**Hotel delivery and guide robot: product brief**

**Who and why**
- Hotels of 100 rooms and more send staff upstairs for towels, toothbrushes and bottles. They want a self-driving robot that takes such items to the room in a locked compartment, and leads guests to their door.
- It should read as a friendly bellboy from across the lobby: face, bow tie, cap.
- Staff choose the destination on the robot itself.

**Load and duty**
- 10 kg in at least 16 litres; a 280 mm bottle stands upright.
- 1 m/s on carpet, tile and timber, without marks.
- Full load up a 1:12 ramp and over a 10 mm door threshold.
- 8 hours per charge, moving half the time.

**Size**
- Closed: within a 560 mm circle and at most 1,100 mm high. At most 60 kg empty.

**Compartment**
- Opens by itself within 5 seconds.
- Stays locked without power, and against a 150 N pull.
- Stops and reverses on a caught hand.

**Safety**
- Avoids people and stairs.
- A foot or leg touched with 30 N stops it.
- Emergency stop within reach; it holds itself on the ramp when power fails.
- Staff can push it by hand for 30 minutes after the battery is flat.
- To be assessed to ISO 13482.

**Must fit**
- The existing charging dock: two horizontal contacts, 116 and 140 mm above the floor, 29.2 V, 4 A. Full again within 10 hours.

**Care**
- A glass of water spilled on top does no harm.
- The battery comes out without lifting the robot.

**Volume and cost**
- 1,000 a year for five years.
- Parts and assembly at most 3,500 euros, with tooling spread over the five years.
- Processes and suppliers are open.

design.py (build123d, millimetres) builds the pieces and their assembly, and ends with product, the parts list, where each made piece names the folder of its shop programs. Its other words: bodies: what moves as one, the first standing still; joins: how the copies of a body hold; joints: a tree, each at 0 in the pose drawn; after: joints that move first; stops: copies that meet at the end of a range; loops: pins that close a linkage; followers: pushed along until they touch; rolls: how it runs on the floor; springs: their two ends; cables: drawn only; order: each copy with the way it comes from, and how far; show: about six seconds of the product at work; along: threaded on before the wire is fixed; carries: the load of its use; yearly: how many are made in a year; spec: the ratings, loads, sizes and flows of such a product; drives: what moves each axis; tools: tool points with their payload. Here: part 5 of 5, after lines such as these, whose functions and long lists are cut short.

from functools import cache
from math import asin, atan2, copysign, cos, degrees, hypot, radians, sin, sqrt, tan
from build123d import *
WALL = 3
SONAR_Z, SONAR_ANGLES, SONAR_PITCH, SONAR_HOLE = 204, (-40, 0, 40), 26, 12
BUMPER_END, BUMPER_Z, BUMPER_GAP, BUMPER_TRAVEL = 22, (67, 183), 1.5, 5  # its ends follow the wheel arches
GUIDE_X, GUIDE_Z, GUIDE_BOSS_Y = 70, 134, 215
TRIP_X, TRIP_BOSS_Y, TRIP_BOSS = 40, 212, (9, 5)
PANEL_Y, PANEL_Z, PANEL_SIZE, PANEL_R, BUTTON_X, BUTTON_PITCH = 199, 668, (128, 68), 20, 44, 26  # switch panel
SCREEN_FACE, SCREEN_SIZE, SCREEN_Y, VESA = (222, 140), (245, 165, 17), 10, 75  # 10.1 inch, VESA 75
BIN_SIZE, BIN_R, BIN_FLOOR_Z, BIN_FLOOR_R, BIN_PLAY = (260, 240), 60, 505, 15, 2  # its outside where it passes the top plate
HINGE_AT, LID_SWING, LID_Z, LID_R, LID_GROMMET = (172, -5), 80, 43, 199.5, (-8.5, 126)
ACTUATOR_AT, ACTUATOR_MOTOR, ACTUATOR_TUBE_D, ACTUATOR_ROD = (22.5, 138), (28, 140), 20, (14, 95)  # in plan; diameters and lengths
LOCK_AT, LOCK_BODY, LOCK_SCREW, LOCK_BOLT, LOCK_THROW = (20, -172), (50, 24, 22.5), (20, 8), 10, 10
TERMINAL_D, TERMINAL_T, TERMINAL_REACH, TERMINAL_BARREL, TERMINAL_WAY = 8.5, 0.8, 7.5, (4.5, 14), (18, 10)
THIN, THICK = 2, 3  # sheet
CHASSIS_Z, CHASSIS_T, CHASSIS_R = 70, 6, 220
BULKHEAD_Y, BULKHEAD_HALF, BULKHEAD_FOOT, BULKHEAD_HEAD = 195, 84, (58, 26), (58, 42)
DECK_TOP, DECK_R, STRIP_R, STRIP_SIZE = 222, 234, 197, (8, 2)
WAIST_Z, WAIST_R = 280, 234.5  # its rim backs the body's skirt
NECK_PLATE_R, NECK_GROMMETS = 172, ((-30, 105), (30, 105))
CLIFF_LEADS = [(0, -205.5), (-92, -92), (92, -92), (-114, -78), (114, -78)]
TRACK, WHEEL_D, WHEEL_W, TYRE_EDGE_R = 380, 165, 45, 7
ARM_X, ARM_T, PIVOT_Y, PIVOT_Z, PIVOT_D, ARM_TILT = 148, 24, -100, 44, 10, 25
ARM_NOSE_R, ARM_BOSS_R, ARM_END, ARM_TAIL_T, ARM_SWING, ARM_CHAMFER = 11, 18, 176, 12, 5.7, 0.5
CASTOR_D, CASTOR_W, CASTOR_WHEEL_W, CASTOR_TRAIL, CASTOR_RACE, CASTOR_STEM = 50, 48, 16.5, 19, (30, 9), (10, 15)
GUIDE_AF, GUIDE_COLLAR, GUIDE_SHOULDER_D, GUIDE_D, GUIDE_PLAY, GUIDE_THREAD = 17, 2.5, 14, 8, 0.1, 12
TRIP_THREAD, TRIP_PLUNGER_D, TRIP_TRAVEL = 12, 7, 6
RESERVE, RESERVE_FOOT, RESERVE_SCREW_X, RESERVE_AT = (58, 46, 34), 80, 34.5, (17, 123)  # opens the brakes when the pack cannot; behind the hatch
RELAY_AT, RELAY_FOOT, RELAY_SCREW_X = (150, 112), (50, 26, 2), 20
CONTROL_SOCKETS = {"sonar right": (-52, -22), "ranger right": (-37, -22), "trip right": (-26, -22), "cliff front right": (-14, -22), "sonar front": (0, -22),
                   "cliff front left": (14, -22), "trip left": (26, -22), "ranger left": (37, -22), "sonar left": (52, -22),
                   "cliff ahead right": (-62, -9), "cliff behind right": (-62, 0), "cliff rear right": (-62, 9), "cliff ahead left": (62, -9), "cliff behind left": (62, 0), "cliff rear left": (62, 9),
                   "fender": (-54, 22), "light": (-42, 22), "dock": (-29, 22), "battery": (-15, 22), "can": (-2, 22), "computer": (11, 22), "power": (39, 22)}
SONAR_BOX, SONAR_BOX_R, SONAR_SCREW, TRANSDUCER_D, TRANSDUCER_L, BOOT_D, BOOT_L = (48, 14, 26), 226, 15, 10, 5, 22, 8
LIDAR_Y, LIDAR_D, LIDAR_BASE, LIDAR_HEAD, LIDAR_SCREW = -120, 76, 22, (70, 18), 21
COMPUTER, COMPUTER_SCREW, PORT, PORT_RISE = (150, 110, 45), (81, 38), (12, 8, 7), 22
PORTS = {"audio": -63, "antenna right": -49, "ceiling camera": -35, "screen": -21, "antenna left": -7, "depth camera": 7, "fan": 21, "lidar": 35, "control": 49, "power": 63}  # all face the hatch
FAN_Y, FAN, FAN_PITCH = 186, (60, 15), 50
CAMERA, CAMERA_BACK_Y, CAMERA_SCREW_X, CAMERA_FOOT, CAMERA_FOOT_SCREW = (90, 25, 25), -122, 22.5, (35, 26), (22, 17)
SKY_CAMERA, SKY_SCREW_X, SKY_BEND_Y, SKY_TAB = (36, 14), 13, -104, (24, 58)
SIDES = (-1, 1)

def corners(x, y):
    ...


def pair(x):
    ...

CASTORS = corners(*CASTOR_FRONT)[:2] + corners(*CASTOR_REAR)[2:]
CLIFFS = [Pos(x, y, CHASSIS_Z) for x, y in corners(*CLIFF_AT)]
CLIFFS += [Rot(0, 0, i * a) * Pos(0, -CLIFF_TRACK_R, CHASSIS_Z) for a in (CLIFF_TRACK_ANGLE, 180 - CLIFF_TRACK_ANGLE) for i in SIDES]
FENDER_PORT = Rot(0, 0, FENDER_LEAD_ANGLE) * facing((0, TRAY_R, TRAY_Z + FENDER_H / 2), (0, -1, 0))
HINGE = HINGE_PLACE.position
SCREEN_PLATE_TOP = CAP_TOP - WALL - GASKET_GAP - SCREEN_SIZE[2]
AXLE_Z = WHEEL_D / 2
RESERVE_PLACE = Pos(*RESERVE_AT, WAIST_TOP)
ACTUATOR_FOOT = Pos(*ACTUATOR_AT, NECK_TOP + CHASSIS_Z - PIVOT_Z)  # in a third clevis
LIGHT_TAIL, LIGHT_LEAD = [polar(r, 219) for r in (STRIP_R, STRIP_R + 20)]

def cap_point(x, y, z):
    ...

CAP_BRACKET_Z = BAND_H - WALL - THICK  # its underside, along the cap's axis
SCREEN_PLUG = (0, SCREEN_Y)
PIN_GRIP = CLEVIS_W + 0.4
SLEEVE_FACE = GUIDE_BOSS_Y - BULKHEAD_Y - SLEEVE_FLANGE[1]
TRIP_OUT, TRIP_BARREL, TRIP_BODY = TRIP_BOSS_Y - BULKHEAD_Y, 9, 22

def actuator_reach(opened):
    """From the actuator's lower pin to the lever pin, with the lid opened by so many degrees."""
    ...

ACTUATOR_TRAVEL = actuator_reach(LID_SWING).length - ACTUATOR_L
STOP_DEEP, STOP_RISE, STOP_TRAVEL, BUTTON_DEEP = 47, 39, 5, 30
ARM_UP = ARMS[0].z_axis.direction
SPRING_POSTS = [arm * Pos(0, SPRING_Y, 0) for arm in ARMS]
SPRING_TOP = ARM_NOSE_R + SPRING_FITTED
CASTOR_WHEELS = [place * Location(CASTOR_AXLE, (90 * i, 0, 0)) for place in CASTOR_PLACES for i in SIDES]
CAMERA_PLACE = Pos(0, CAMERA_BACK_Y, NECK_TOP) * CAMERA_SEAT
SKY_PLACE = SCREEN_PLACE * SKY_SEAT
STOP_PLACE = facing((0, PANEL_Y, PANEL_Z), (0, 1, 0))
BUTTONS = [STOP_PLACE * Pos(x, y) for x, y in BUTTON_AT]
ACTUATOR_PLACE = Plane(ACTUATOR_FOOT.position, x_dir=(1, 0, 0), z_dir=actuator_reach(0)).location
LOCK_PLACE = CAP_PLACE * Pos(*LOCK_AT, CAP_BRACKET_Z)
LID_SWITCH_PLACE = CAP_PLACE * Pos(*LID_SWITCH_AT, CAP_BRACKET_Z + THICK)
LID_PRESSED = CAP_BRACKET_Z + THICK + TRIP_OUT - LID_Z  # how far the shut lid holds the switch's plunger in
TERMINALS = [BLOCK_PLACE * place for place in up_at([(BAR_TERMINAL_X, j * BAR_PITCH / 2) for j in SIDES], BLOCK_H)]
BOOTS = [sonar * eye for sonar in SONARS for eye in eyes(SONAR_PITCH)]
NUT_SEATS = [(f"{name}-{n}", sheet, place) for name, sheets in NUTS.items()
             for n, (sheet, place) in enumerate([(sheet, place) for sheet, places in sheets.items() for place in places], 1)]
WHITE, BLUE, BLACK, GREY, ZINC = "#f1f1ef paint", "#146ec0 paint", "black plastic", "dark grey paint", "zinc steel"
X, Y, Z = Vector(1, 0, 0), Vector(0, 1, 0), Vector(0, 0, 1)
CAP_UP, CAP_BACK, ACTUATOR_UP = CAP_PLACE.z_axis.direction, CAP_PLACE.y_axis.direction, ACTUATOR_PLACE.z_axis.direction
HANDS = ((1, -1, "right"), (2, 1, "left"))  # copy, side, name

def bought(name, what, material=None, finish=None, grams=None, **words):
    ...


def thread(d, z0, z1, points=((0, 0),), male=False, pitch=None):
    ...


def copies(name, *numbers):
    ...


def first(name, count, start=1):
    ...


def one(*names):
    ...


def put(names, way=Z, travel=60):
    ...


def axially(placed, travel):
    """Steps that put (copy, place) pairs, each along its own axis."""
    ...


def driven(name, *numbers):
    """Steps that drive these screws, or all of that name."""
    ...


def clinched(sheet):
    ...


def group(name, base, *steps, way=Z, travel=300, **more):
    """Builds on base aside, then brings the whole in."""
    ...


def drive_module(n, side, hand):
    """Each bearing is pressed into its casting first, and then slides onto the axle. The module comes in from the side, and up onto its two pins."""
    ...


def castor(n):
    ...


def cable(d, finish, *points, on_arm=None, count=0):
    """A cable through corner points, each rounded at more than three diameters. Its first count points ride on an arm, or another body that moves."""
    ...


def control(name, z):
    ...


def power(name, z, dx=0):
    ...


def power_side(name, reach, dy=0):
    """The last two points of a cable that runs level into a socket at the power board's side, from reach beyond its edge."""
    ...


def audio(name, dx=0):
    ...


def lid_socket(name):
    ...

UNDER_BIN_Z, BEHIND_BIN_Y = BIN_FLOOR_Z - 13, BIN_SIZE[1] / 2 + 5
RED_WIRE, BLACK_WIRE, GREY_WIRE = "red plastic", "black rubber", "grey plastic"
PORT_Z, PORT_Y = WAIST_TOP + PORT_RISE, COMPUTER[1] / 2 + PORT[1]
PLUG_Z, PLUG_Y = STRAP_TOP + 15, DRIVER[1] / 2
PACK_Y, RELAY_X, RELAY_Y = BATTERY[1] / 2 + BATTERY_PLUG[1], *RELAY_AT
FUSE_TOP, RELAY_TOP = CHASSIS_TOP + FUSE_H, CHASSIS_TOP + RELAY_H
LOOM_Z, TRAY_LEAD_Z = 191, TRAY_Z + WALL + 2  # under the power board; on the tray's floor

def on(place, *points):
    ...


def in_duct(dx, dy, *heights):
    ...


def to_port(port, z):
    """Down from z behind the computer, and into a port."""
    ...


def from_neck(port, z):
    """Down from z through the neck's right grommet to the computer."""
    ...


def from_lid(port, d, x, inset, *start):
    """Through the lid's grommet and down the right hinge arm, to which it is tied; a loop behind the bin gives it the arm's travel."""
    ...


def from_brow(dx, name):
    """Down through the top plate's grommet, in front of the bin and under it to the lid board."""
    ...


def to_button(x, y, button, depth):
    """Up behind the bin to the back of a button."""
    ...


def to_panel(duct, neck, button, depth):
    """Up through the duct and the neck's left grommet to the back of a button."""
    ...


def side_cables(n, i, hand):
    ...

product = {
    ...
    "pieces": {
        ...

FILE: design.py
        **bought("Encoder reader", ENCODER, "pa6", "green plastic", 4),
        **bought("Castor stem", CASTOR := "twin-wheel castor 50, polyurethane tread, short hood, ball swivel, stem M10 x 15, 40 kg", "zinc steel", ZINC, 55,
                 threads=thread(CASTOR_STEM[0], 0, CASTOR_STEM[1], male=True)),
        **bought("Castor hood", CASTOR, "pa6", BLACK, 30), **bought("Castor wheel", CASTOR, "pa6", "dark grey plastic", 24),
        **bought("Trip switch", TRIP := "plunger switch M12 x 1, 1 NC, 24 V 1 A, 6 mm travel, 1.5 N", "pa6", BLACK, 10, threads=thread(TRIP_THREAD, -THICK, TRIP_BARREL, male=True, pitch=1)),
        **bought("Trip plunger", TRIP, "acetal", "white plastic", 1),
        **bought("Lid switch", LID_CONTACT := "plunger switch M12 x 1, 1 NO, 24 V 1 A, 6 mm travel, 1.5 N", "pa6", BLACK, 10, threads=thread(TRIP_THREAD, -THICK, TRIP_BARREL, male=True, pitch=1)),
        **bought("Lid plunger", LID_CONTACT, "acetal", "white plastic", 1),
        **bought("Lid actuator", ACTUATOR := "in-line electric linear actuator 28 mm, 24 V 20 W, 300 N, 12 mm/s, stroke 50, self-locking, with end switches and potentiometer", "aluminium", "aluminium", 380),
        **bought("Actuator rod", ACTUATOR, "stainless steel", "steel", 60), **bought("Eye bush", "plain bush 8 x 10 x 8, plastic", "filled pa6 with solid lubricant", "dark grey plastic", 0.3),
        **bought("Lid lock", LOCK := "solenoid lock 50 x 24 x 22.5, 24 V 8 W, sprung bevelled bolt, throw 10, locked without current, with bolt position sensor", "steel", ZINC, 110),
        **bought("Lock bolt", LOCK, "steel", "nickel", 20), **bought("Lever clip", "DIN6799 6"), **bought("Spacer stud", "STUD M6x15"),
        **bought("Battery", "LiFePO4 battery pack 25.6 V 20 Ah, 40 A, steel case with handle, with protection board, thermistor and CAN", "steel", "#2458b0 paint", 5600),
        **bought("Reserve battery", "NiMH back-up battery pack 24 V 0.3 Ah, 20 x 2/3 AAA, flanged case, with lead", "ABS", BLACK, 170),
        **bought("Motor driver", "two-channel hub servo driver 24 to 48 V, 15 A a channel, 30 A peak, CAN in and out", "aluminium", "black paint", 450),
        **bought("Contactor", "DC contactor 60 A, coil 24 V 3 W", "pa6", BLACK, 90), **bought("Main fuse", "MIDI fuse 30 A 32 V in its holder", "pa6", "red plastic", 40),
        **bought("Cliff sensor", "infrared cliff sensor 5 V 20 mA, 20 to 150 mm", "ABS", BLACK, 5), **bought("Ranger", "infrared ranger 5 V 30 mA, 40 to 800 mm", "ABS", BLACK, 5),
        **bought("Sonar", "ultrasonic ranger 40 kHz, 10 mm transducers, 5 V 15 mA", "ABS", BLACK, 16, threads=thread(3, 0, -7, pair(SONAR_SCREW))),
        **bought("Dock receiver", "twin infrared receiver for a dock's beacon, 38 kHz, 5 V 5 mA", "ABS", BLACK, 12, threads=thread(3, 0, -7, pair(SONAR_SCREW))),
        **bought("LED strip", "bendable LED strip, blue, 5 V 4 W, 60 LEDs, self-adhesive", "PET", "#4060ff plastic", 25),
        **bought("Lidar base", LIDAR := "spinning laser scanner 76 x 41, 25 m, 5 V 3 W, with its motor", "ABS", BLACK, 120, threads=thread(3, 0, -7, corners(LIDAR_SCREW, LIDAR_SCREW))),
        **bought("Lidar head", LIDAR, "ABS", BLACK, 70),
        **bought("Computer", "fanless computer 12 V 20 W, with Wi-Fi and LTE", "aluminium", "dark grey paint", 1000),
        **bought("Speaker frame", SPEAKER := "full-range loudspeaker 66 x 66 x 33, 8 ohm, 5 W", "zinc steel", ZINC, 88),
        **bought("Speaker magnet", SPEAKER, "hard ferrite", "black ferrite", 47), **bought("Speaker cone", SPEAKER, "paper", "black paper", 2.2, flexible=True),
        **bought("Speaker terminals", SPEAKER, "tinned brass on fibre board", "tin", 0.5),
        **bought("Fan", "axial fan 60 x 60 x 15, 12 V 1.6 W, 28 m3/h", "PBT-GF30", BLACK, 40),
        **bought("Depth camera", "infrared stereo depth camera 90 x 25 x 25, USB, 5 V 3 W", "aluminium", "aluminium", 75, threads=thread(3, 0, 6, pair(CAMERA_SCREW_X))),
        **bought("Ceiling camera", "infrared camera with illuminator, USB, 5 V 1.5 W", "aluminium", "black paint", 45, threads=thread(3, 0, 6, pair(SKY_SCREW_X))),
        **bought("Screen", "open-frame touch screen 10.1 inch, USB-C, 12 V 6 W, VESA 75", "steel", BLACK, 850, threads=thread(4, 0, 8, corners(VESA / 2, VESA / 2))),
        **bought("Antenna", "self-adhesive flat antenna 80 x 20, Wi-Fi and LTE", "PET", BLACK, 2),
        **bought("Stop button", STOP := "emergency stop button 22 mm, 40 mm head, twist release, 2 NC 24 V 6 A, round contact block", "pa6", "yellow plastic", 42, threads=thread(22, -13, 0, male=True, pitch=1.5)),
        **bought("Stop head", STOP, "pa6", "red plastic", 14), **bought("Stop nut", STOP, "pa6", "grey plastic", 4, threads=thread(22, 0, 6, pitch=1.5)),
        **bought("Push button", BUTTON := "latching metal push button 16 mm, 24 V 2 A", "stainless steel", "steel", 14, threads=thread(16, -14, 0, male=True, pitch=1)),
        **bought("Button nut", BUTTON, "brass", "nickel", 3, threads=thread(16, 0, 3, pitch=1)),
        **bought("Release button", RELEASE := "momentary metal push button 16 mm, 24 V 2 A", "stainless steel", "steel", 14, threads=thread(16, -14, 0, male=True, pitch=1)),
        **bought("Release nut", RELEASE, "brass", "nickel", 3, threads=thread(16, 0, 3, pitch=1)),
        **bought("Reset button", RESET := "momentary metal push button 16 mm, blue, 24 V 2 A", "aluminium", "blue paint", 10, threads=thread(16, -14, 0, male=True, pitch=1)),
        **bought("Reset nut", RESET, "brass", "nickel", 3, threads=thread(16, 0, 3, pitch=1)),
    },
    "bodies": {
        "frame": one("Chassis"),
        **{f"{hand} arm": [f"{name}-{n}" for name in ("Swing arm", "Axle", "Stator", "Stator key", "Brake", "Wave washer", "Cable seal", "Encoder reader", "Thread guard", "Axle nut", "Set screw")]
           + first("Pivot bush", 2, 2 * n - 1) + first("Bearing inner ring", 2, 2 * n - 1) + first("Reader screw", 2, 2 * n - 1) + first("Brake screw", 4, 4 * n - 3) for n, _, hand in HANDS},
        **{f"{hand} wheel": [f"{name}-{n}" for name in ("Hub shell", "Hub cover", "Rotor", "Tyre", "Hub seal", "Encoder ring", "Brake disc")]
           + first("Bearing outer ring", 2, 2 * n - 1) + first("Hub screw", 6, 6 * n - 5) for n, _, hand in HANDS},
        **{f"castor {n}": copies("Castor hood", n) for n in range(1, 5)},
        **{f"castor wheel {n}": copies("Castor wheel", n) for n in range(1, 9)},
        "bumper": one("Bumper") + first("Bumper screw", 2) + first("Bumper plug", 2) + first("Guide pin", 2) + first("Guide bolt", 2),
        **{f"{hand} plunger": copies("Trip plunger", n) for n, _, hand in HANDS},
        "lidar head": one("Lidar head"),
        "stop head": one("Stop head"),
        "lid": one("Lid plate", "Lid gasket", "Striker", "Lever pin", "Cap", "Camera pane", "Screen plate", "Screen", "Screen gasket", "Ceiling camera")
        + [copy for name in ("Lid screw", "Spacer stud", "Cap spacer", "Cap screw", "Plug", "Screen screw") for copy in first(name, 4)]
        + first("Hinge arm", 2) + first("Lever clip", 2) + first("Pivot bush", 2, 5) + first("Striker screw", 2) + first("Camera screw", 2, 3) + copies("Grommet", 5),
        "actuator": one("Lid actuator"), "actuator rod": one("Actuator rod", "Eye bush"), "lock bolt": one("Lock bolt"), "lid plunger": one("Lid plunger"),
    },

    "joins": [
        *[[f"{a}-{n}", f"{b}-{n}", how] for n in (1, 2) for a, b, how in (
            ("Stator", "Axle", "press"), ("Cable seal", "Axle", "press"), ("Rotor", "Hub shell", "glue"), ("Tyre", "Hub shell", "overmould"), ("Encoder ring", "Hub cover", "glue"),
            ("Dowel", "Clevis", "press"), ("Diamond pin", "Clevis", "press"))],
        *[[f"{a}-{k}", f"{b}-{(k + 1) // 2}", "press"] for k in range(1, 5) for a, b in (
            ("Bearing outer ring", "Hub cover" if k % 2 else "Hub shell"), ("Pivot bush", "Swing arm"), ("Travel stop", "Spring post"))],
        *[[f"{a}-{n}", f"{b}-1", how] for n in (1, 2) for a, b, how in (("Battery pad", "Battery strap", "glue"), ("Wheel cover", "Tray", "glue"), ("Antenna", "Band", "glue"))],
        *[[f"Sonar boot-{k}", f"Sonar-{(k + 1) // 2}", "glue"] for k in range(1, 7)],
        *[[insert, "Head front-1", "press"] for insert in first("Insert", 4)],  # knurled, and melted in with a hot tip
        *[[name, sheet, "press"] for name, sheet, _ in NUT_SEATS],  # the sheet flows into an undercut that is not drawn
        *[[f"Clinch standoff-{n}", ("Deck-1", "Waist plate-1", "Deck-1", "Neck plate-1")[(n - 1) // 4], "press"] for n in range(1, 17)],
        *[[stud, "Lid plate-1", "press"] for stud in first("Spacer stud", 4)],
        *[[f"Pivot bush-{4 + n}", f"Hinge arm-{n}", "press"] for n in (1, 2)], [*one("Eye bush", "Actuator rod"), "press"],
        *[[dowel, seat, "press"] for k, seat in enumerate(["Clevis-3", *first("Hinge block", 2)]) for dowel in first("Dowel", 2, 3 + 2 * k)],
        *[[bush, "Chassis-1", "snap"] for bush in first("Snap bush", len(CLIFF_LEADS))],
        *[[ring, f"{sheet}-1", "snap"] for ring, sheet in zip(first("Grommet", 5) + one("Lead grommet"), ("Neck plate", "Neck plate", "Top plate", "Bulkhead", "Lid plate", "Deck"))],
        ["Battery pad-3", "Rear panel-1", "glue"],
        *[[plug, "Cap-1", "press"] for plug in first("Plug", 4)],
        *[[plug, "Bumper-1", "press"] for plug in first("Bumper plug", 2)],
        *[[f"{a}-1", f"{b}-1", "glue"] for a, b in (("Lens left", "Front cover"), ("Lens right", "Front cover"), ("Eye left", "Head front"), ("Eye right", "Head front"),
                                                    ("Smile", "Head front"), ("Bow tie", "Collar"), ("Camera pane", "Cap"), ("LED strip", "Deck"), ("Screen gasket", "Screen"), ("Fender", "Tray"),
                                                    ("Lid gasket", "Lid plate"))],
    ],
    "joints": [
        *[{"name": f"{hand} suspension", "type": "hinge", "on": "frame", "moves": f"{hand} arm", "at": [i * ARM_X, PIVOT_Y, PIVOT_Z], "axis": [1, 0, 0],
           "range": [-ARM_SWING, ARM_SWING]} for _, i, hand in HANDS],
        *[{"name": f"{hand} wheel", "type": "hinge", "on": f"{hand} arm", "moves": f"{hand} wheel", "at": [i * TRACK / 2, 0, AXLE_Z], "axis": [1, 0, 0]} for _, i, hand in HANDS],
        *[{"name": f"castor swivel {n}", "type": "hinge", "on": "frame", "moves": f"castor {n}", "at": [x, y, CHASSIS_Z], "axis": [0, 0, 1]} for n, (x, y) in enumerate(CASTORS, 1)],
        *[{"name": f"castor wheel {n}", "type": "hinge", "on": f"castor {(n + 1) // 2}", "moves": f"castor wheel {n}", "at": list(place.position), "axis": [1, 0, 0]}
          for n, place in enumerate(CASTOR_WHEELS, 1)],
        # A knock on a corner also rocks the bumper by a good degree about its far pin
        {"name": "bumper", "type": "slide", "on": "frame", "moves": "bumper", "at": [GUIDE_X, -BULKHEAD_Y, GUIDE_Z], "axis": [0, 1, 0], "range": [0, BUMPER_TRAVEL]},
        *[{"name": f"{hand} trip", "type": "slide", "on": "frame", "moves": f"{hand} plunger", "at": [i * TRIP_X, -BULKHEAD_Y, GUIDE_Z], "axis": [0, 1, 0], "range": [0, TRIP_TRAVEL]} for _, i, hand in HANDS],
        {"name": "lidar", "type": "hinge", "on": "frame", "moves": "lidar head", "at": [0, LIDAR_Y, WAIST_Z], "axis": [0, 0, 1]},
        # The stop button latches, and is let go by a twist of its head
        {"name": "stop", "type": "slide", "on": "frame", "moves": "stop head", "at": [0, PANEL_Y, PANEL_Z], "axis": [0, -1, 0], "range": [0, STOP_TRAVEL]},
        {"name": "lock", "type": "slide", "on": "frame", "moves": "lock bolt", "at": list(cap_point(*LOCK_AT, CAP_BRACKET_Z - LOCK_BODY[2] / 2)), "axis": [1, 0, 0], "range": [0, LOCK_THROW]},
        {"name": "lid", "type": "hinge", "on": "frame", "moves": "lid", "at": list(HINGE), "axis": [-1, 0, 0], "range": [0, LID_SWING], "after": {"lock": LOCK_THROW}},
        {"name": "actuator swing", "type": "hinge", "on": "frame", "moves": "actuator", "at": list(ACTUATOR_FOOT.position), "axis": [1, 0, 0]},
        {"name": "lid drive", "type": "slide", "on": "actuator", "moves": "actuator rod", "at": list(ACTUATOR_FOOT.position + actuator_reach(0)), "axis": list(ACTUATOR_UP),
         "range": [0, ACTUATOR_TRAVEL], "after": {"lock": LOCK_THROW}},
        {"name": "lid switch", "type": "slide", "on": "frame", "moves": "lid plunger", "at": list(LID_SWITCH_PLACE.position), "axis": list(CAP_UP), "range": [LID_PRESSED - TRIP_TRAVEL, LID_PRESSED]},
    ],
    "loops": [{"between": ["actuator rod", "lid"], "at": list(ACTUATOR_FOOT.position + actuator_reach(0)), "axis": [1, 0, 0]}],
    "stops": [
        *[{"joint": f"{hand} suspension", "at": j * ARM_SWING, "between": [f"Swing arm-{n}", f"Travel stop-{2 * n - (j < 0)}"]} for n, _, hand in HANDS for j in SIDES],
        {"joint": "bumper", "at": 0, "between": one("Guide bolt", "Guide sleeve")},
        {"joint": "bumper", "at": BUMPER_TRAVEL, "between": one("Guide pin", "Guide sleeve")},
    ],
    "followers": [{"joint": f"{hand} trip", "between": [f"Trip plunger-{n}", "Bumper-1"], "toward": -1} for n, _, hand in HANDS]
    + [{"joint": "lid switch", "between": one("Lid plunger", "Lid plate"), "toward": 1}],
    "springs": [
        *[{"copy": f"Wheel spring-{n}", "from": [f"{hand} arm", list(low)], "to": ["frame", list(high)]}
          for n, _, hand in HANDS for low, high in [on(SPRING_POSTS[n - 1], (0, 0, ARM_NOSE_R), (0, 0, SPRING_TOP))]],
        *[{"copy": f"Bumper spring-{n}", "from": ["bumper", [i * GUIDE_X, GUIDE_COLLAR - GUIDE_BOSS_Y, GUIDE_Z]], "to": ["frame", [i * GUIDE_X, SLEEVE_FACE - GUIDE_BOSS_Y, GUIDE_Z]]} for n, i, _ in HANDS],
    ],
    "drives": [
        *[{"joint": f"{hand} wheel", "by": [f"Stator-{n}", f"Rotor-{n}"], "rated": 5, "peak": 12, "speed": 840, "brake": True} for n, _, hand in HANDS],
        {"joint": "lidar", "by": one("Lidar base", "Lidar head"), "rated": 0.003, "peak": 0.008, "speed": 3600, "brake": False},
        {"joint": "lid drive", "by": one("Lid actuator", "Actuator rod"), "rated": 300, "peak": 350, "speed": 12, "brake": False},
        {"joint": "lock", "by": one("Lid lock", "Lock bolt"), "rated": 3, "peak": 5, "speed": 100, "brake": False},
    ],
    "tools": [{"on": "Bin-1", "at": [0, 0, BIN_FLOOR_Z + WALL], "payload_kg": 10}],
    "carries": [{"on": ["Bin-1"], "newtons": 100}],
    "rolls": {"along": [0, -1, 0], "wheels": [[f"{hand} wheel", f"Tyre-{n}"] for n, _, hand in HANDS] + [[f"castor wheel {n}", f"Castor wheel-{n}"] for n in range(1, 9)]},
    # Rails. Pack: 25.6 V, 40 A, through the 30 A main fuse. Drives: pack voltage through the contactor, 2 x 7 A rated, 2 x 15 A peak, 4 mm2.
    # 12 V, 5 A, from the power board: computer, 3.2 A in all (it feeds screen, cameras, lidar, fan and audio board through their cables).
    # 5 V, 1.5 A, from the power board: control board, its sensors and the light ring. Charge: 29.2 V, 4 A, from the bars through a diode on the power board.
    # Each hub motor: one channel of the driver, by one cable (3 x 0.75 mm2; Hall, encoder and brake pairs) through its axle. Brake and encoder plug into the Hall board.
    # Brakes, from the power board: pack voltage, 2 x 0.5 A, for half a second to open, then 9.8 V, 2 x 0.2 A, 2 W each, to hold. Each pair leaves the motor cable at the driver's plug.
    # Springs close them: 97 N at the floor, 1.5 m/s2 with a full bin. Brakes and contactor each have an output of the control board, so that it waits and charges on its brakes with the drives off.
    # Stop button: in series with both outputs, so that it cuts the drives and brakes the wheels; its second contact tells the control board.
    # Both are fed only while ENABLE is high, from a latch that a stop, a restart or 100 ms without a heartbeat clears. Only the reset button sets that latch.
    # Precharge: a third output behind stop button and latch fills the driver through 20 ohms for 0.2 s before the contactor closes, by the coil's cable.
    # Release button: opens the brakes while it is held, for pushing, and arms nothing. It is fed ahead of the on-off switch, and by the reserve battery when the pack is flat,
    # tripped or out, or a fuse has blown: 24 V, 0.2 A, for over an hour. The dock trickles the reserve full.
    # Demand by nameplates: 44 W waiting, 55 W and the wheels' 10 to 20 W under way; under 60 W if it drives half of the time.
    # Control board: driver and pack by CAN; sonars, rangers, cliff sensors, dock receiver, trip switches, fender and light ring by one cable each.
    # Lid board: pack voltage, 1.3 A at most, by a pair from the stop button's switched and ground terminals, so that the stop cuts it too; the control board commands it over CAN, looped on from the driver.
    # It has a bridge for the actuator (limited to 0.92 A), a switch for the lock's coil (0.33 A), and inputs for the potentiometer, the bolt's sensor and the lid switch, by one cable each.
    # It reads the actuator's current, and reverses the lid as soon as something is in its way. The shut lid closes the lid switch.
    # The lid moves only while the robot is parked, and the robot only while the lid is shut and locked. Without current the actuator holds the lid, and the bolt stays out.
    # The bumper feels what stands over 100 mm high in front, the fender what is lower, beside or behind; either stops the drives.
    # Speed: full only over floor that the depth camera has seen. Setting off, after a turn on the spot, backward and beside an edge it creeps at 0.2 m/s,
    # and stops within 20 mm of a cliff sensor's warning.
    # Service: only the charging pair rides on the rear panel, and only the fender's lead on the tray; each has a loop that lets its piece come right out before it is unplugged.
    # Plugs on the boards and the ties that hold the looms are not drawn
    "cables": [
        *[c for hand in HANDS for c in side_cables(*hand)],
        cable(4, RED_WIRE, (-69, PACK_Y, 156), (-69, 140, 156), (-RELAY_X - 7, 140, 156), (-RELAY_X - 7, RELAY_Y, 130), (-RELAY_X - 7, RELAY_Y, FUSE_TOP)),
        cable(4, RED_WIRE, (7 - RELAY_X, RELAY_Y, FUSE_TOP), (7 - RELAY_X, RELAY_Y, 165), (-135, 102, 210), (135, 102, 210), (RELAY_X - 7, RELAY_Y, 165), (RELAY_X - 7, RELAY_Y, RELAY_TOP)),
        cable(4, RED_WIRE, (RELAY_X + 7, RELAY_Y, RELAY_TOP), (RELAY_X + 7, RELAY_Y, 165), (RELAY_X + 7, 92, PLUG_Z), (50, 85, PLUG_Z), (50, PLUG_Y, PLUG_Z)),
        cable(4, BLACK_WIRE, (-50, PACK_Y, 156), (-50, 122, 156), (-50, 122, PLUG_Z), (-50, PLUG_Y, PLUG_Z)),
        cable(3, RED_WIRE, (-RELAY_X, RELAY_Y + 6, FUSE_TOP), (-RELAY_X, RELAY_Y + 6, 170), *power_side("battery", 45, -2.5)),
        cable(3, BLACK_WIRE, (-60, PACK_Y, 146), (-60, 152, 146), (-128, 152, 146), *power_side("battery", 35, 2.5)),
        cable(3, GREY_WIRE, *power("coil", LOOM_Z)[::-1], (100, 200, LOOM_Z), (RELAY_X, 156, LOOM_Z), (RELAY_X, 156, 108), (RELAY_X, RELAY_Y + RELAY_FOOT[1] / 2, 108)),
        *[cable(3, colour, *on(terminal, (TERMINAL_REACH, 0, TERMINAL_BARREL[1]), (TERMINAL_REACH, 0, 120)), (-36, 117, terminal.position.Z), (-36, 178 - dy, terminal.position.Z),
                (-60, 178 - dy, 187), (-128, 178 - dy, 187), *power_side("charge", 35, dy)) for colour, terminal, dy in zip((RED_WIRE, BLACK_WIRE), TERMINALS, (2.5, -2.5))],
        cable(5, GREY_WIRE, *power("control", 189)[::-1], (84, 70, 189), (84, -70, 189), *control("power", 189)),
        cable(3, BLACK_WIRE, *on(FENDER_PORT, (0, 0, 0), (0, 0, 30)), *[(x, y, TRAY_LEAD_Z) for x, y in ((-20, 150), (70, 60), (70, -20), (-90, 20))],
              *[(CLIFF_LEADS[3][0], CLIFF_LEADS[3][1] - 3, z) for z in (TRAY_LEAD_Z, 120)], (-88, -110, 120), *control("fender", 120)),
        cable(3, GREY_WIRE, *control("can", PLUG_Z)[::-1], (CONTROL_SOCKETS["can"][0], -PLUG_Y, PLUG_Z)),
        cable(3, GREY_WIRE, *control("battery", 184)[::-1], (-92, -85, 184), (-92, 112, 184), (-92, 124, 146), (-69, 124, 146), (-69, PACK_Y, 146)),
        cable(3, GREY_WIRE, (0, SONAR_BOX[1] / 2 - SONAR_BOX_R, SONAR_Z), (0, -207, SONAR_Z), (0, -210, 132), *control("sonar front", 132)),
        cable(3, GREY_WIRE, (-SONAR_BOX[0] / 2, SONAR_BOX_R, 214), (-50, SONAR_BOX_R, 214), (-98, 212, 214), (-98, -70, 214), *control("dock", 214)),
        cable(3, GREY_WIRE, (*LIGHT_TAIL, DECK_TOP + 0.5), (*LIGHT_TAIL, DECK_TOP + 10), (*LIGHT_LEAD, DECK_TOP + 10), (*LIGHT_LEAD, 188), (-112, -108, 188), *control("light", 188)),
        cable(3, GREY_WIRE, *control("computer", 206)[::-1], (84, -70, 206), (84, 70, 206), *in_duct(-5, -11, 206, PORT_Z + 25), *to_port("control", PORT_Z + 25)),
        cable(5, RED_WIRE, *power_side("computer", 32)[::-1], *in_duct(9, -2, 198, PORT_Z), (PORTS["power"], 92, PORT_Z), (PORTS["power"], PORT_Y, PORT_Z)),
        cable(4, "yellow plastic", *power("stop", LOOM_Z)[::-1], *to_panel((3, 11), (2, 8), STOP_PLACE, STOP_DEEP)),
        *[cable(3, GREY_WIRE, *power("buttons", LOOM_Z, 5 * k)[::-1], *to_panel((3 * k - 5, 3.5 * k + 4.5), (4 * k, 4 * k - 2), button, BUTTON_DEEP)) for k, button in enumerate(BUTTONS, -1)],
        *[cable(2, colour, *power("reserve", LOOM_Z, 5 * k)[::-1], *in_duct(-11, 1.5 * k - 6, LOOM_Z, PORT_Z), *on(RESERVE_PLACE, (RESERVE[0] / 2, 5 * k, PORT_RISE)))
          for k, colour in zip(SIDES, (RED_WIRE, BLACK_WIRE))],
        cable(4, BLACK_WIRE, (0, LIDAR_Y, WAIST_Z), (0, LIDAR_Y, 340), (PORTS["lidar"], -60, 340), *to_port("lidar", 340)),
        cable(3, BLACK_WIRE, *audio("computer")[::-1], (PORTS["audio"], 95, PORT_Z), (PORTS["audio"], PORT_Y, PORT_Z)),
        cable(2, BLACK_WIRE, *[(-20, y, PORT_Z - 12) for y in (FAN_Y - FAN[0] / 2, 96)], *[(PORTS["fan"], y, PORT_Z + z) for y, z in ((96, -12), (78, 0), (PORT_Y, 0))]),
        cable(4, BLACK_WIRE, *on(CAMERA_PLACE, (0, 0, 0), (0, 0, -30)), *from_neck("depth camera", 485)),
        from_lid("screen", 6, -18.5, 0, cap_point(*SCREEN_PLUG, SCREEN_PLATE_TOP), cap_point(*SCREEN_PLUG, 85)),
        from_lid("ceiling camera", 4, -13, 6, *on(SKY_PLACE, (0, 0, 0), (0, 0, -45))),
        cable(3, RED_WIRE, *lid_socket("supply")[::-1], *to_button(-6, BEHIND_BIN_Y, STOP_PLACE, STOP_DEEP)),
        cable(3, GREY_WIRE, (30, PLUG_Y, PLUG_Z), (30, 110, PLUG_Z), *in_duct(2, -9, PLUG_Z, 340), *[(NECK_GROMMETS[1][0] + 5, NECK_GROMMETS[1][1] - 7, z) for z in (410, UNDER_BIN_Z - 10)], *lid_socket("can")),
        cable(4, BLACK_WIRE, *on(ACTUATOR_PLACE, *[(0, -ACTUATOR_MOTOR[0] / 2 - y, 20) for y in (0, 40)]), *lid_socket("actuator"), on_arm="actuator", count=1),
        cable(3, RED_WIRE, *on(LOCK_PLACE, *[(0, 0, -LOCK_BODY[2] - z) for z in (0, 20)]), *from_brow(-2.5, "lock")),
        cable(3, GREY_WIRE, *on(LID_SWITCH_PLACE, *[(0, 0, -THICK - TRIP_BODY - z) for z in (0, 25)]), *from_brow(2.5, "switch")),
    ],
    "order": [
        {"put": one("Chassis")}, put(first("Snap bush", len(CLIFF_LEADS)), Z, 20), put(first("Board spacer", 4)), put(one("Control board")), *driven("Board screw", 1, 2, 3, 4),
        put(one("Contactor", "Main fuse")), *driven("Relay screw"),
        put(first("Post foot", 2) + first("Panel post", 2)), *driven("Footing screw"), put(copies("Travel stop", 1, 3), ARM_UP, 20),
        *[step for hand in HANDS for step in drive_module(*hand)], *driven("Clevis screw"), put(first("Spring post", 2), ARM_UP, 70),
        put(copies("Travel stop", 2, 4), ARM_UP, 90), put(first("Wheel spring", 2), ARM_UP, 100), put(first("Spring cap", 2), ARM_UP, 80), put(first("Preload nut", 2), ARM_UP, 30),
        put(first("Ranger", 2)), put(first("Cliff sensor", len(CLIFFS)), -Z), *driven("Sensor screw"),
        put(one("Battery tray"), Z, 150), *group("strap", one("Battery strap"), *clinched("Battery strap-1"), put(first("Battery pad", 2), -Z, 120), travel=150),
        *driven("Strap screw"), put(one("Motor driver")), *driven("Driver screw"), put(first("Standoff", 4), Z, 150), *driven("Standoff screw", 1, 2, 3, 4),
        *group("bulkhead", one("Bulkhead"), *clinched("Bulkhead-1"), put(copies("Grommet", 4), -Y, 20), put(first("Guide sleeve", 2), -Y), *driven("Sleeve screw"),
               put(first("Bumper spring", 2), -Y, 30), put(first("Guide pin", 2), -Y), put(first("Guide bolt", 2), Y, 20),
               *[put(copies("Trip switch", n) + copies("Trip plunger", n), Y) for n in (1, 2)], put(first("Trip nut", 2), -Y, 30), way=-Y, travel=100),
        *driven("Bulkhead screw"), *[put(castor(n), -Z, 80) for n in range(1, 5)], put(first("Castor nut", 4), Z, 20),
        *group("deck", one("Deck"), put(first("Clinch standoff", 4) + first("Clinch standoff", 4, 9), Z, 12), put(one("Lead grommet"), Z, 20),
               put(one("Power board"), -Z), *driven("Board screw", 5, 6, 7, 8), put(first("Sonar", 3) + one("Dock receiver"), -Z), *driven("Sonar screw"),
               *axially(zip(first("Sonar boot", 6), BOOTS), 10), put(one("LED strip")), put(one("Light ring")),
               put(first("Ring screw", 8), -Z, 20), put(first("Pillar", 4)), *driven("Pillar screw", 1, 2, 3, 4), travel=80),
        *driven("Standoff screw", 5, 6, 7, 8), *driven("Deck screw"), put(one("Cable duct"), Z, 80),
        *group("waist", one("Waist plate"), *clinched("Waist plate-1"), put(first("Clinch standoff", 4, 5), -Z, 12), put(one("Lidar base", "Lidar head"), -Z), *driven("Lidar screw"),
               put(one("Computer", "Fan", "Reserve battery")), *[put([f"Speaker {part}-{n}" for part in ("frame", "magnet", "cone", "terminals")], -Z) for n in (1, 2)],
               *driven("Computer screw"), *driven("Fan screw"), *driven("Reserve screw"), *driven("Speaker screw"), put(one("Audio board")), *driven("Board screw", 9, 10, 11, 12),
               *[step for n in (1, 2) for step in group(f"hatch bracket {n}", copies("Hatch bracket", n), *clinched(f"Hatch bracket-{n}"), travel=120)], *driven("Foot screw"),
               put(first("Lower post", 4)), *driven("Post screw", 1, 2, 3, 4), travel=80),
        *driven("Pillar screw", 5, 6, 7, 8),
        *group("neck", one("Neck plate"), *clinched("Neck plate-1"), put(first("Grommet", 2), Z, 20), put(first("Clinch standoff", 4, 13), -Z, 12),
               put(one("Lid board")), *driven("Board screw", 13, 14, 15, 16), *group("actuator clevis", copies("Clevis", 3), put(first("Dowel", 2, 3), -Z, 15), travel=20), *driven("Actuator screw"),
               put(first("Upper post", 4)), *driven("Post screw", 5, 6, 7, 8), travel=40),
        *driven("Post screw", 9, 10, 11, 12), put(one("Body shell"), Z, 520),
        *group("depth camera", one("Camera bracket"), put(one("Depth camera"), CAMERA_PLACE.z_axis.direction, 20), *driven("Camera screw", 1, 2), travel=330), *driven("Bracket screw", 1, 2),
        *group("collar", one("Collar"), put(one("Bow tie"), Y, 15), travel=330), *driven("Collar screw"),
        *group("actuator", one("Lid actuator", "Actuator rod"), put(one("Eye bush"), X, 15), way=ACTUATOR_UP),
        put(copies("Pivot pin", 3), -X, PIN_GRIP + 4), put(copies("Pivot clip", 3), -Y, 25),
        *group("top", one("Top plate"), *clinched("Top plate-1"), put(copies("Grommet", 3), Z, 20),
               *[step for n in (1, 2) for step in group(f"hinge block {n}", copies("Hinge block", n), put(first("Dowel", 2, 3 + 2 * n), -Z, 15), travel=20)], *driven("Hinge screw"), travel=190),
        *driven("Post screw", 13, 14, 15, 16),
        *[step for n, i, hand in HANDS for step in group(f"{hand} hinge arm", copies("Hinge arm", n), put(copies("Pivot bush", 4 + n), X * i, 20), travel=80)],
        put(one("Hinge pin"), X, 120), put(copies("Pivot clip", 4, 5), -CAP_BACK, 20), put(one("Lever pin"), X, 80), put(first("Lever clip", 2), -CAP_BACK, 15),
        *group("cap bracket", one("Cap bracket"), *clinched("Cap bracket-1"), put(one("Lid lock", "Lock bolt"), -CAP_UP), *driven("Lock screw"),
               put(one("Lid switch", "Lid plunger"), -CAP_UP), put(copies("Trip nut", 3), CAP_UP, 30), way=CAP_UP, travel=60), *driven("Bracket screw", 3, 4, 5, 6), *driven("Tie screw"),
        *group("face", one("Head front"), put(one("Eye left", "Eye right", "Smile"), Y, 250), put(first("Insert", 4), Y, 20), way=-Y),
        *driven("Head screw", 1, 2, 3, 4),
        *group("head rear", one("Head rear"), put(one("Stop button", "Stop head"), Y), put(one("Push button", "Release button", "Reset button"), Y),
               put(one("Stop nut", "Button nut", "Release nut", "Reset nut"), -Y), way=Y),
        *driven("Head screw", 5, 6, 7, 8), *group("band", one("Band"), *[put(copies("Antenna", n), X * -i, 20) for n, i, _ in HANDS], way=CAP_UP, travel=60),
        put(one("Bin"), Z, 400), *driven("Band screw"),
        *group("lid", one("Lid plate"), put(first("Spacer stud", 4), -CAP_UP, 20), put(copies("Grommet", 5), CAP_UP, 20), put(one("Lid gasket", "Striker"), -CAP_UP, 20), *driven("Striker screw"),
               put(first("Cap spacer", 4), CAP_UP, 20), way=CAP_UP, travel=60, aside={"Lock bolt-1": [LOCK_THROW, 0, 0]}), *driven("Lid screw"),  # the striker pushes the sprung bolt back
        *group("screen", one("Screen plate"), put(one("Screen"), CAP_UP), *driven("Screen screw"), put(one("Screen gasket"), CAP_UP, 20), put(one("Ceiling camera")),
               *driven("Camera screw", 3, 4), way=CAP_UP, travel=40),
        *group("cap", one("Cap"), put(one("Camera pane"), CAP_UP, 20), way=CAP_UP, travel=140), *driven("Cap screw"), put(first("Plug", 4), CAP_UP, 20),
        # What follows comes off the finished robot for service
        *group("tray", one("Tray"), *[put(copies("Wheel cover", n), X * i, 30) for n, i, _ in HANDS], put(one("Fender"), -Z, 40), way=-Z, travel=220), *driven("Tray screw"),
        *group("front cover", one("Front cover"), put(one("Lens left", "Lens right"), Y, 250), way=-Y), *driven("Cover screw", 1, 2, 3, 4),
        put(one("Bumper"), -Y, 170), put(first("Bumper screw", 2), -Y, 30), put(first("Bumper plug", 2), -Y, 20), put(one("Battery"), Y, 360),
        *group("rear panel", one("Rear panel"), *clinched("Rear panel-1"), put(copies("Battery pad", 3), -Y, 20),
               *group("contacts", one("Contact block"), put(first("Contact bar", 2), Y, 20), *driven("Bar screw"), put(first("Ring terminal", 2), -Y), put(first("Lock washer", 2), -Y),
                      *driven("Terminal screw"), way=Y, travel=20), *driven("Block screw"), way=Y, travel=160),
        *driven("Panel screw"), put(one("Rear cover"), Y, 300), *driven("Cover screw", 5, 6, 7, 8), put(one("Hatch"), Y, 100), *driven("Hatch screw"),
    ],
    "show": [
        {"light": True, "seconds": 0.4},
        {"move": {"roll": 400, "lidar": 720}, "seconds": 1.4},
        {"move": {"roll": 480, "lidar": 900, **{f"{hand} suspension": ARM_SWING - 1 for _, _, hand in HANDS}}, "seconds": 0.3},
        {"move": {"roll": 560, "lidar": 1080, **{f"{hand} suspension": 0 for _, _, hand in HANDS}}, "seconds": 0.3},
        {"move": {"roll": 800, "lidar": 1620}, "seconds": 1},
        {"move": {"bumper": BUMPER_TRAVEL, "lidar": 1800}, "seconds": 0.3},
        {"move": {"lock": LOCK_THROW}, "seconds": 0.2},
        {"move": {"lid drive": ACTUATOR_TRAVEL}, "seconds": 4},
        {"move": {"lid drive": 0}, "seconds": 4},
        {"move": {"lock": 0}, "seconds": 0.2},
        {"move": {"bumper": 0, "roll": 680, "lidar": 2160, **{f"castor swivel {n}": 180 for n in range(1, 5)}}, "seconds": 0.8},
        {"move": {"roll": 0, "lidar": 3240}, "seconds": 2},
    ],
    "spec": {"grams": 50000, "size": [500, 508, 995], "volts": 25.6, "watts": 60, "run_hours": 8},
}
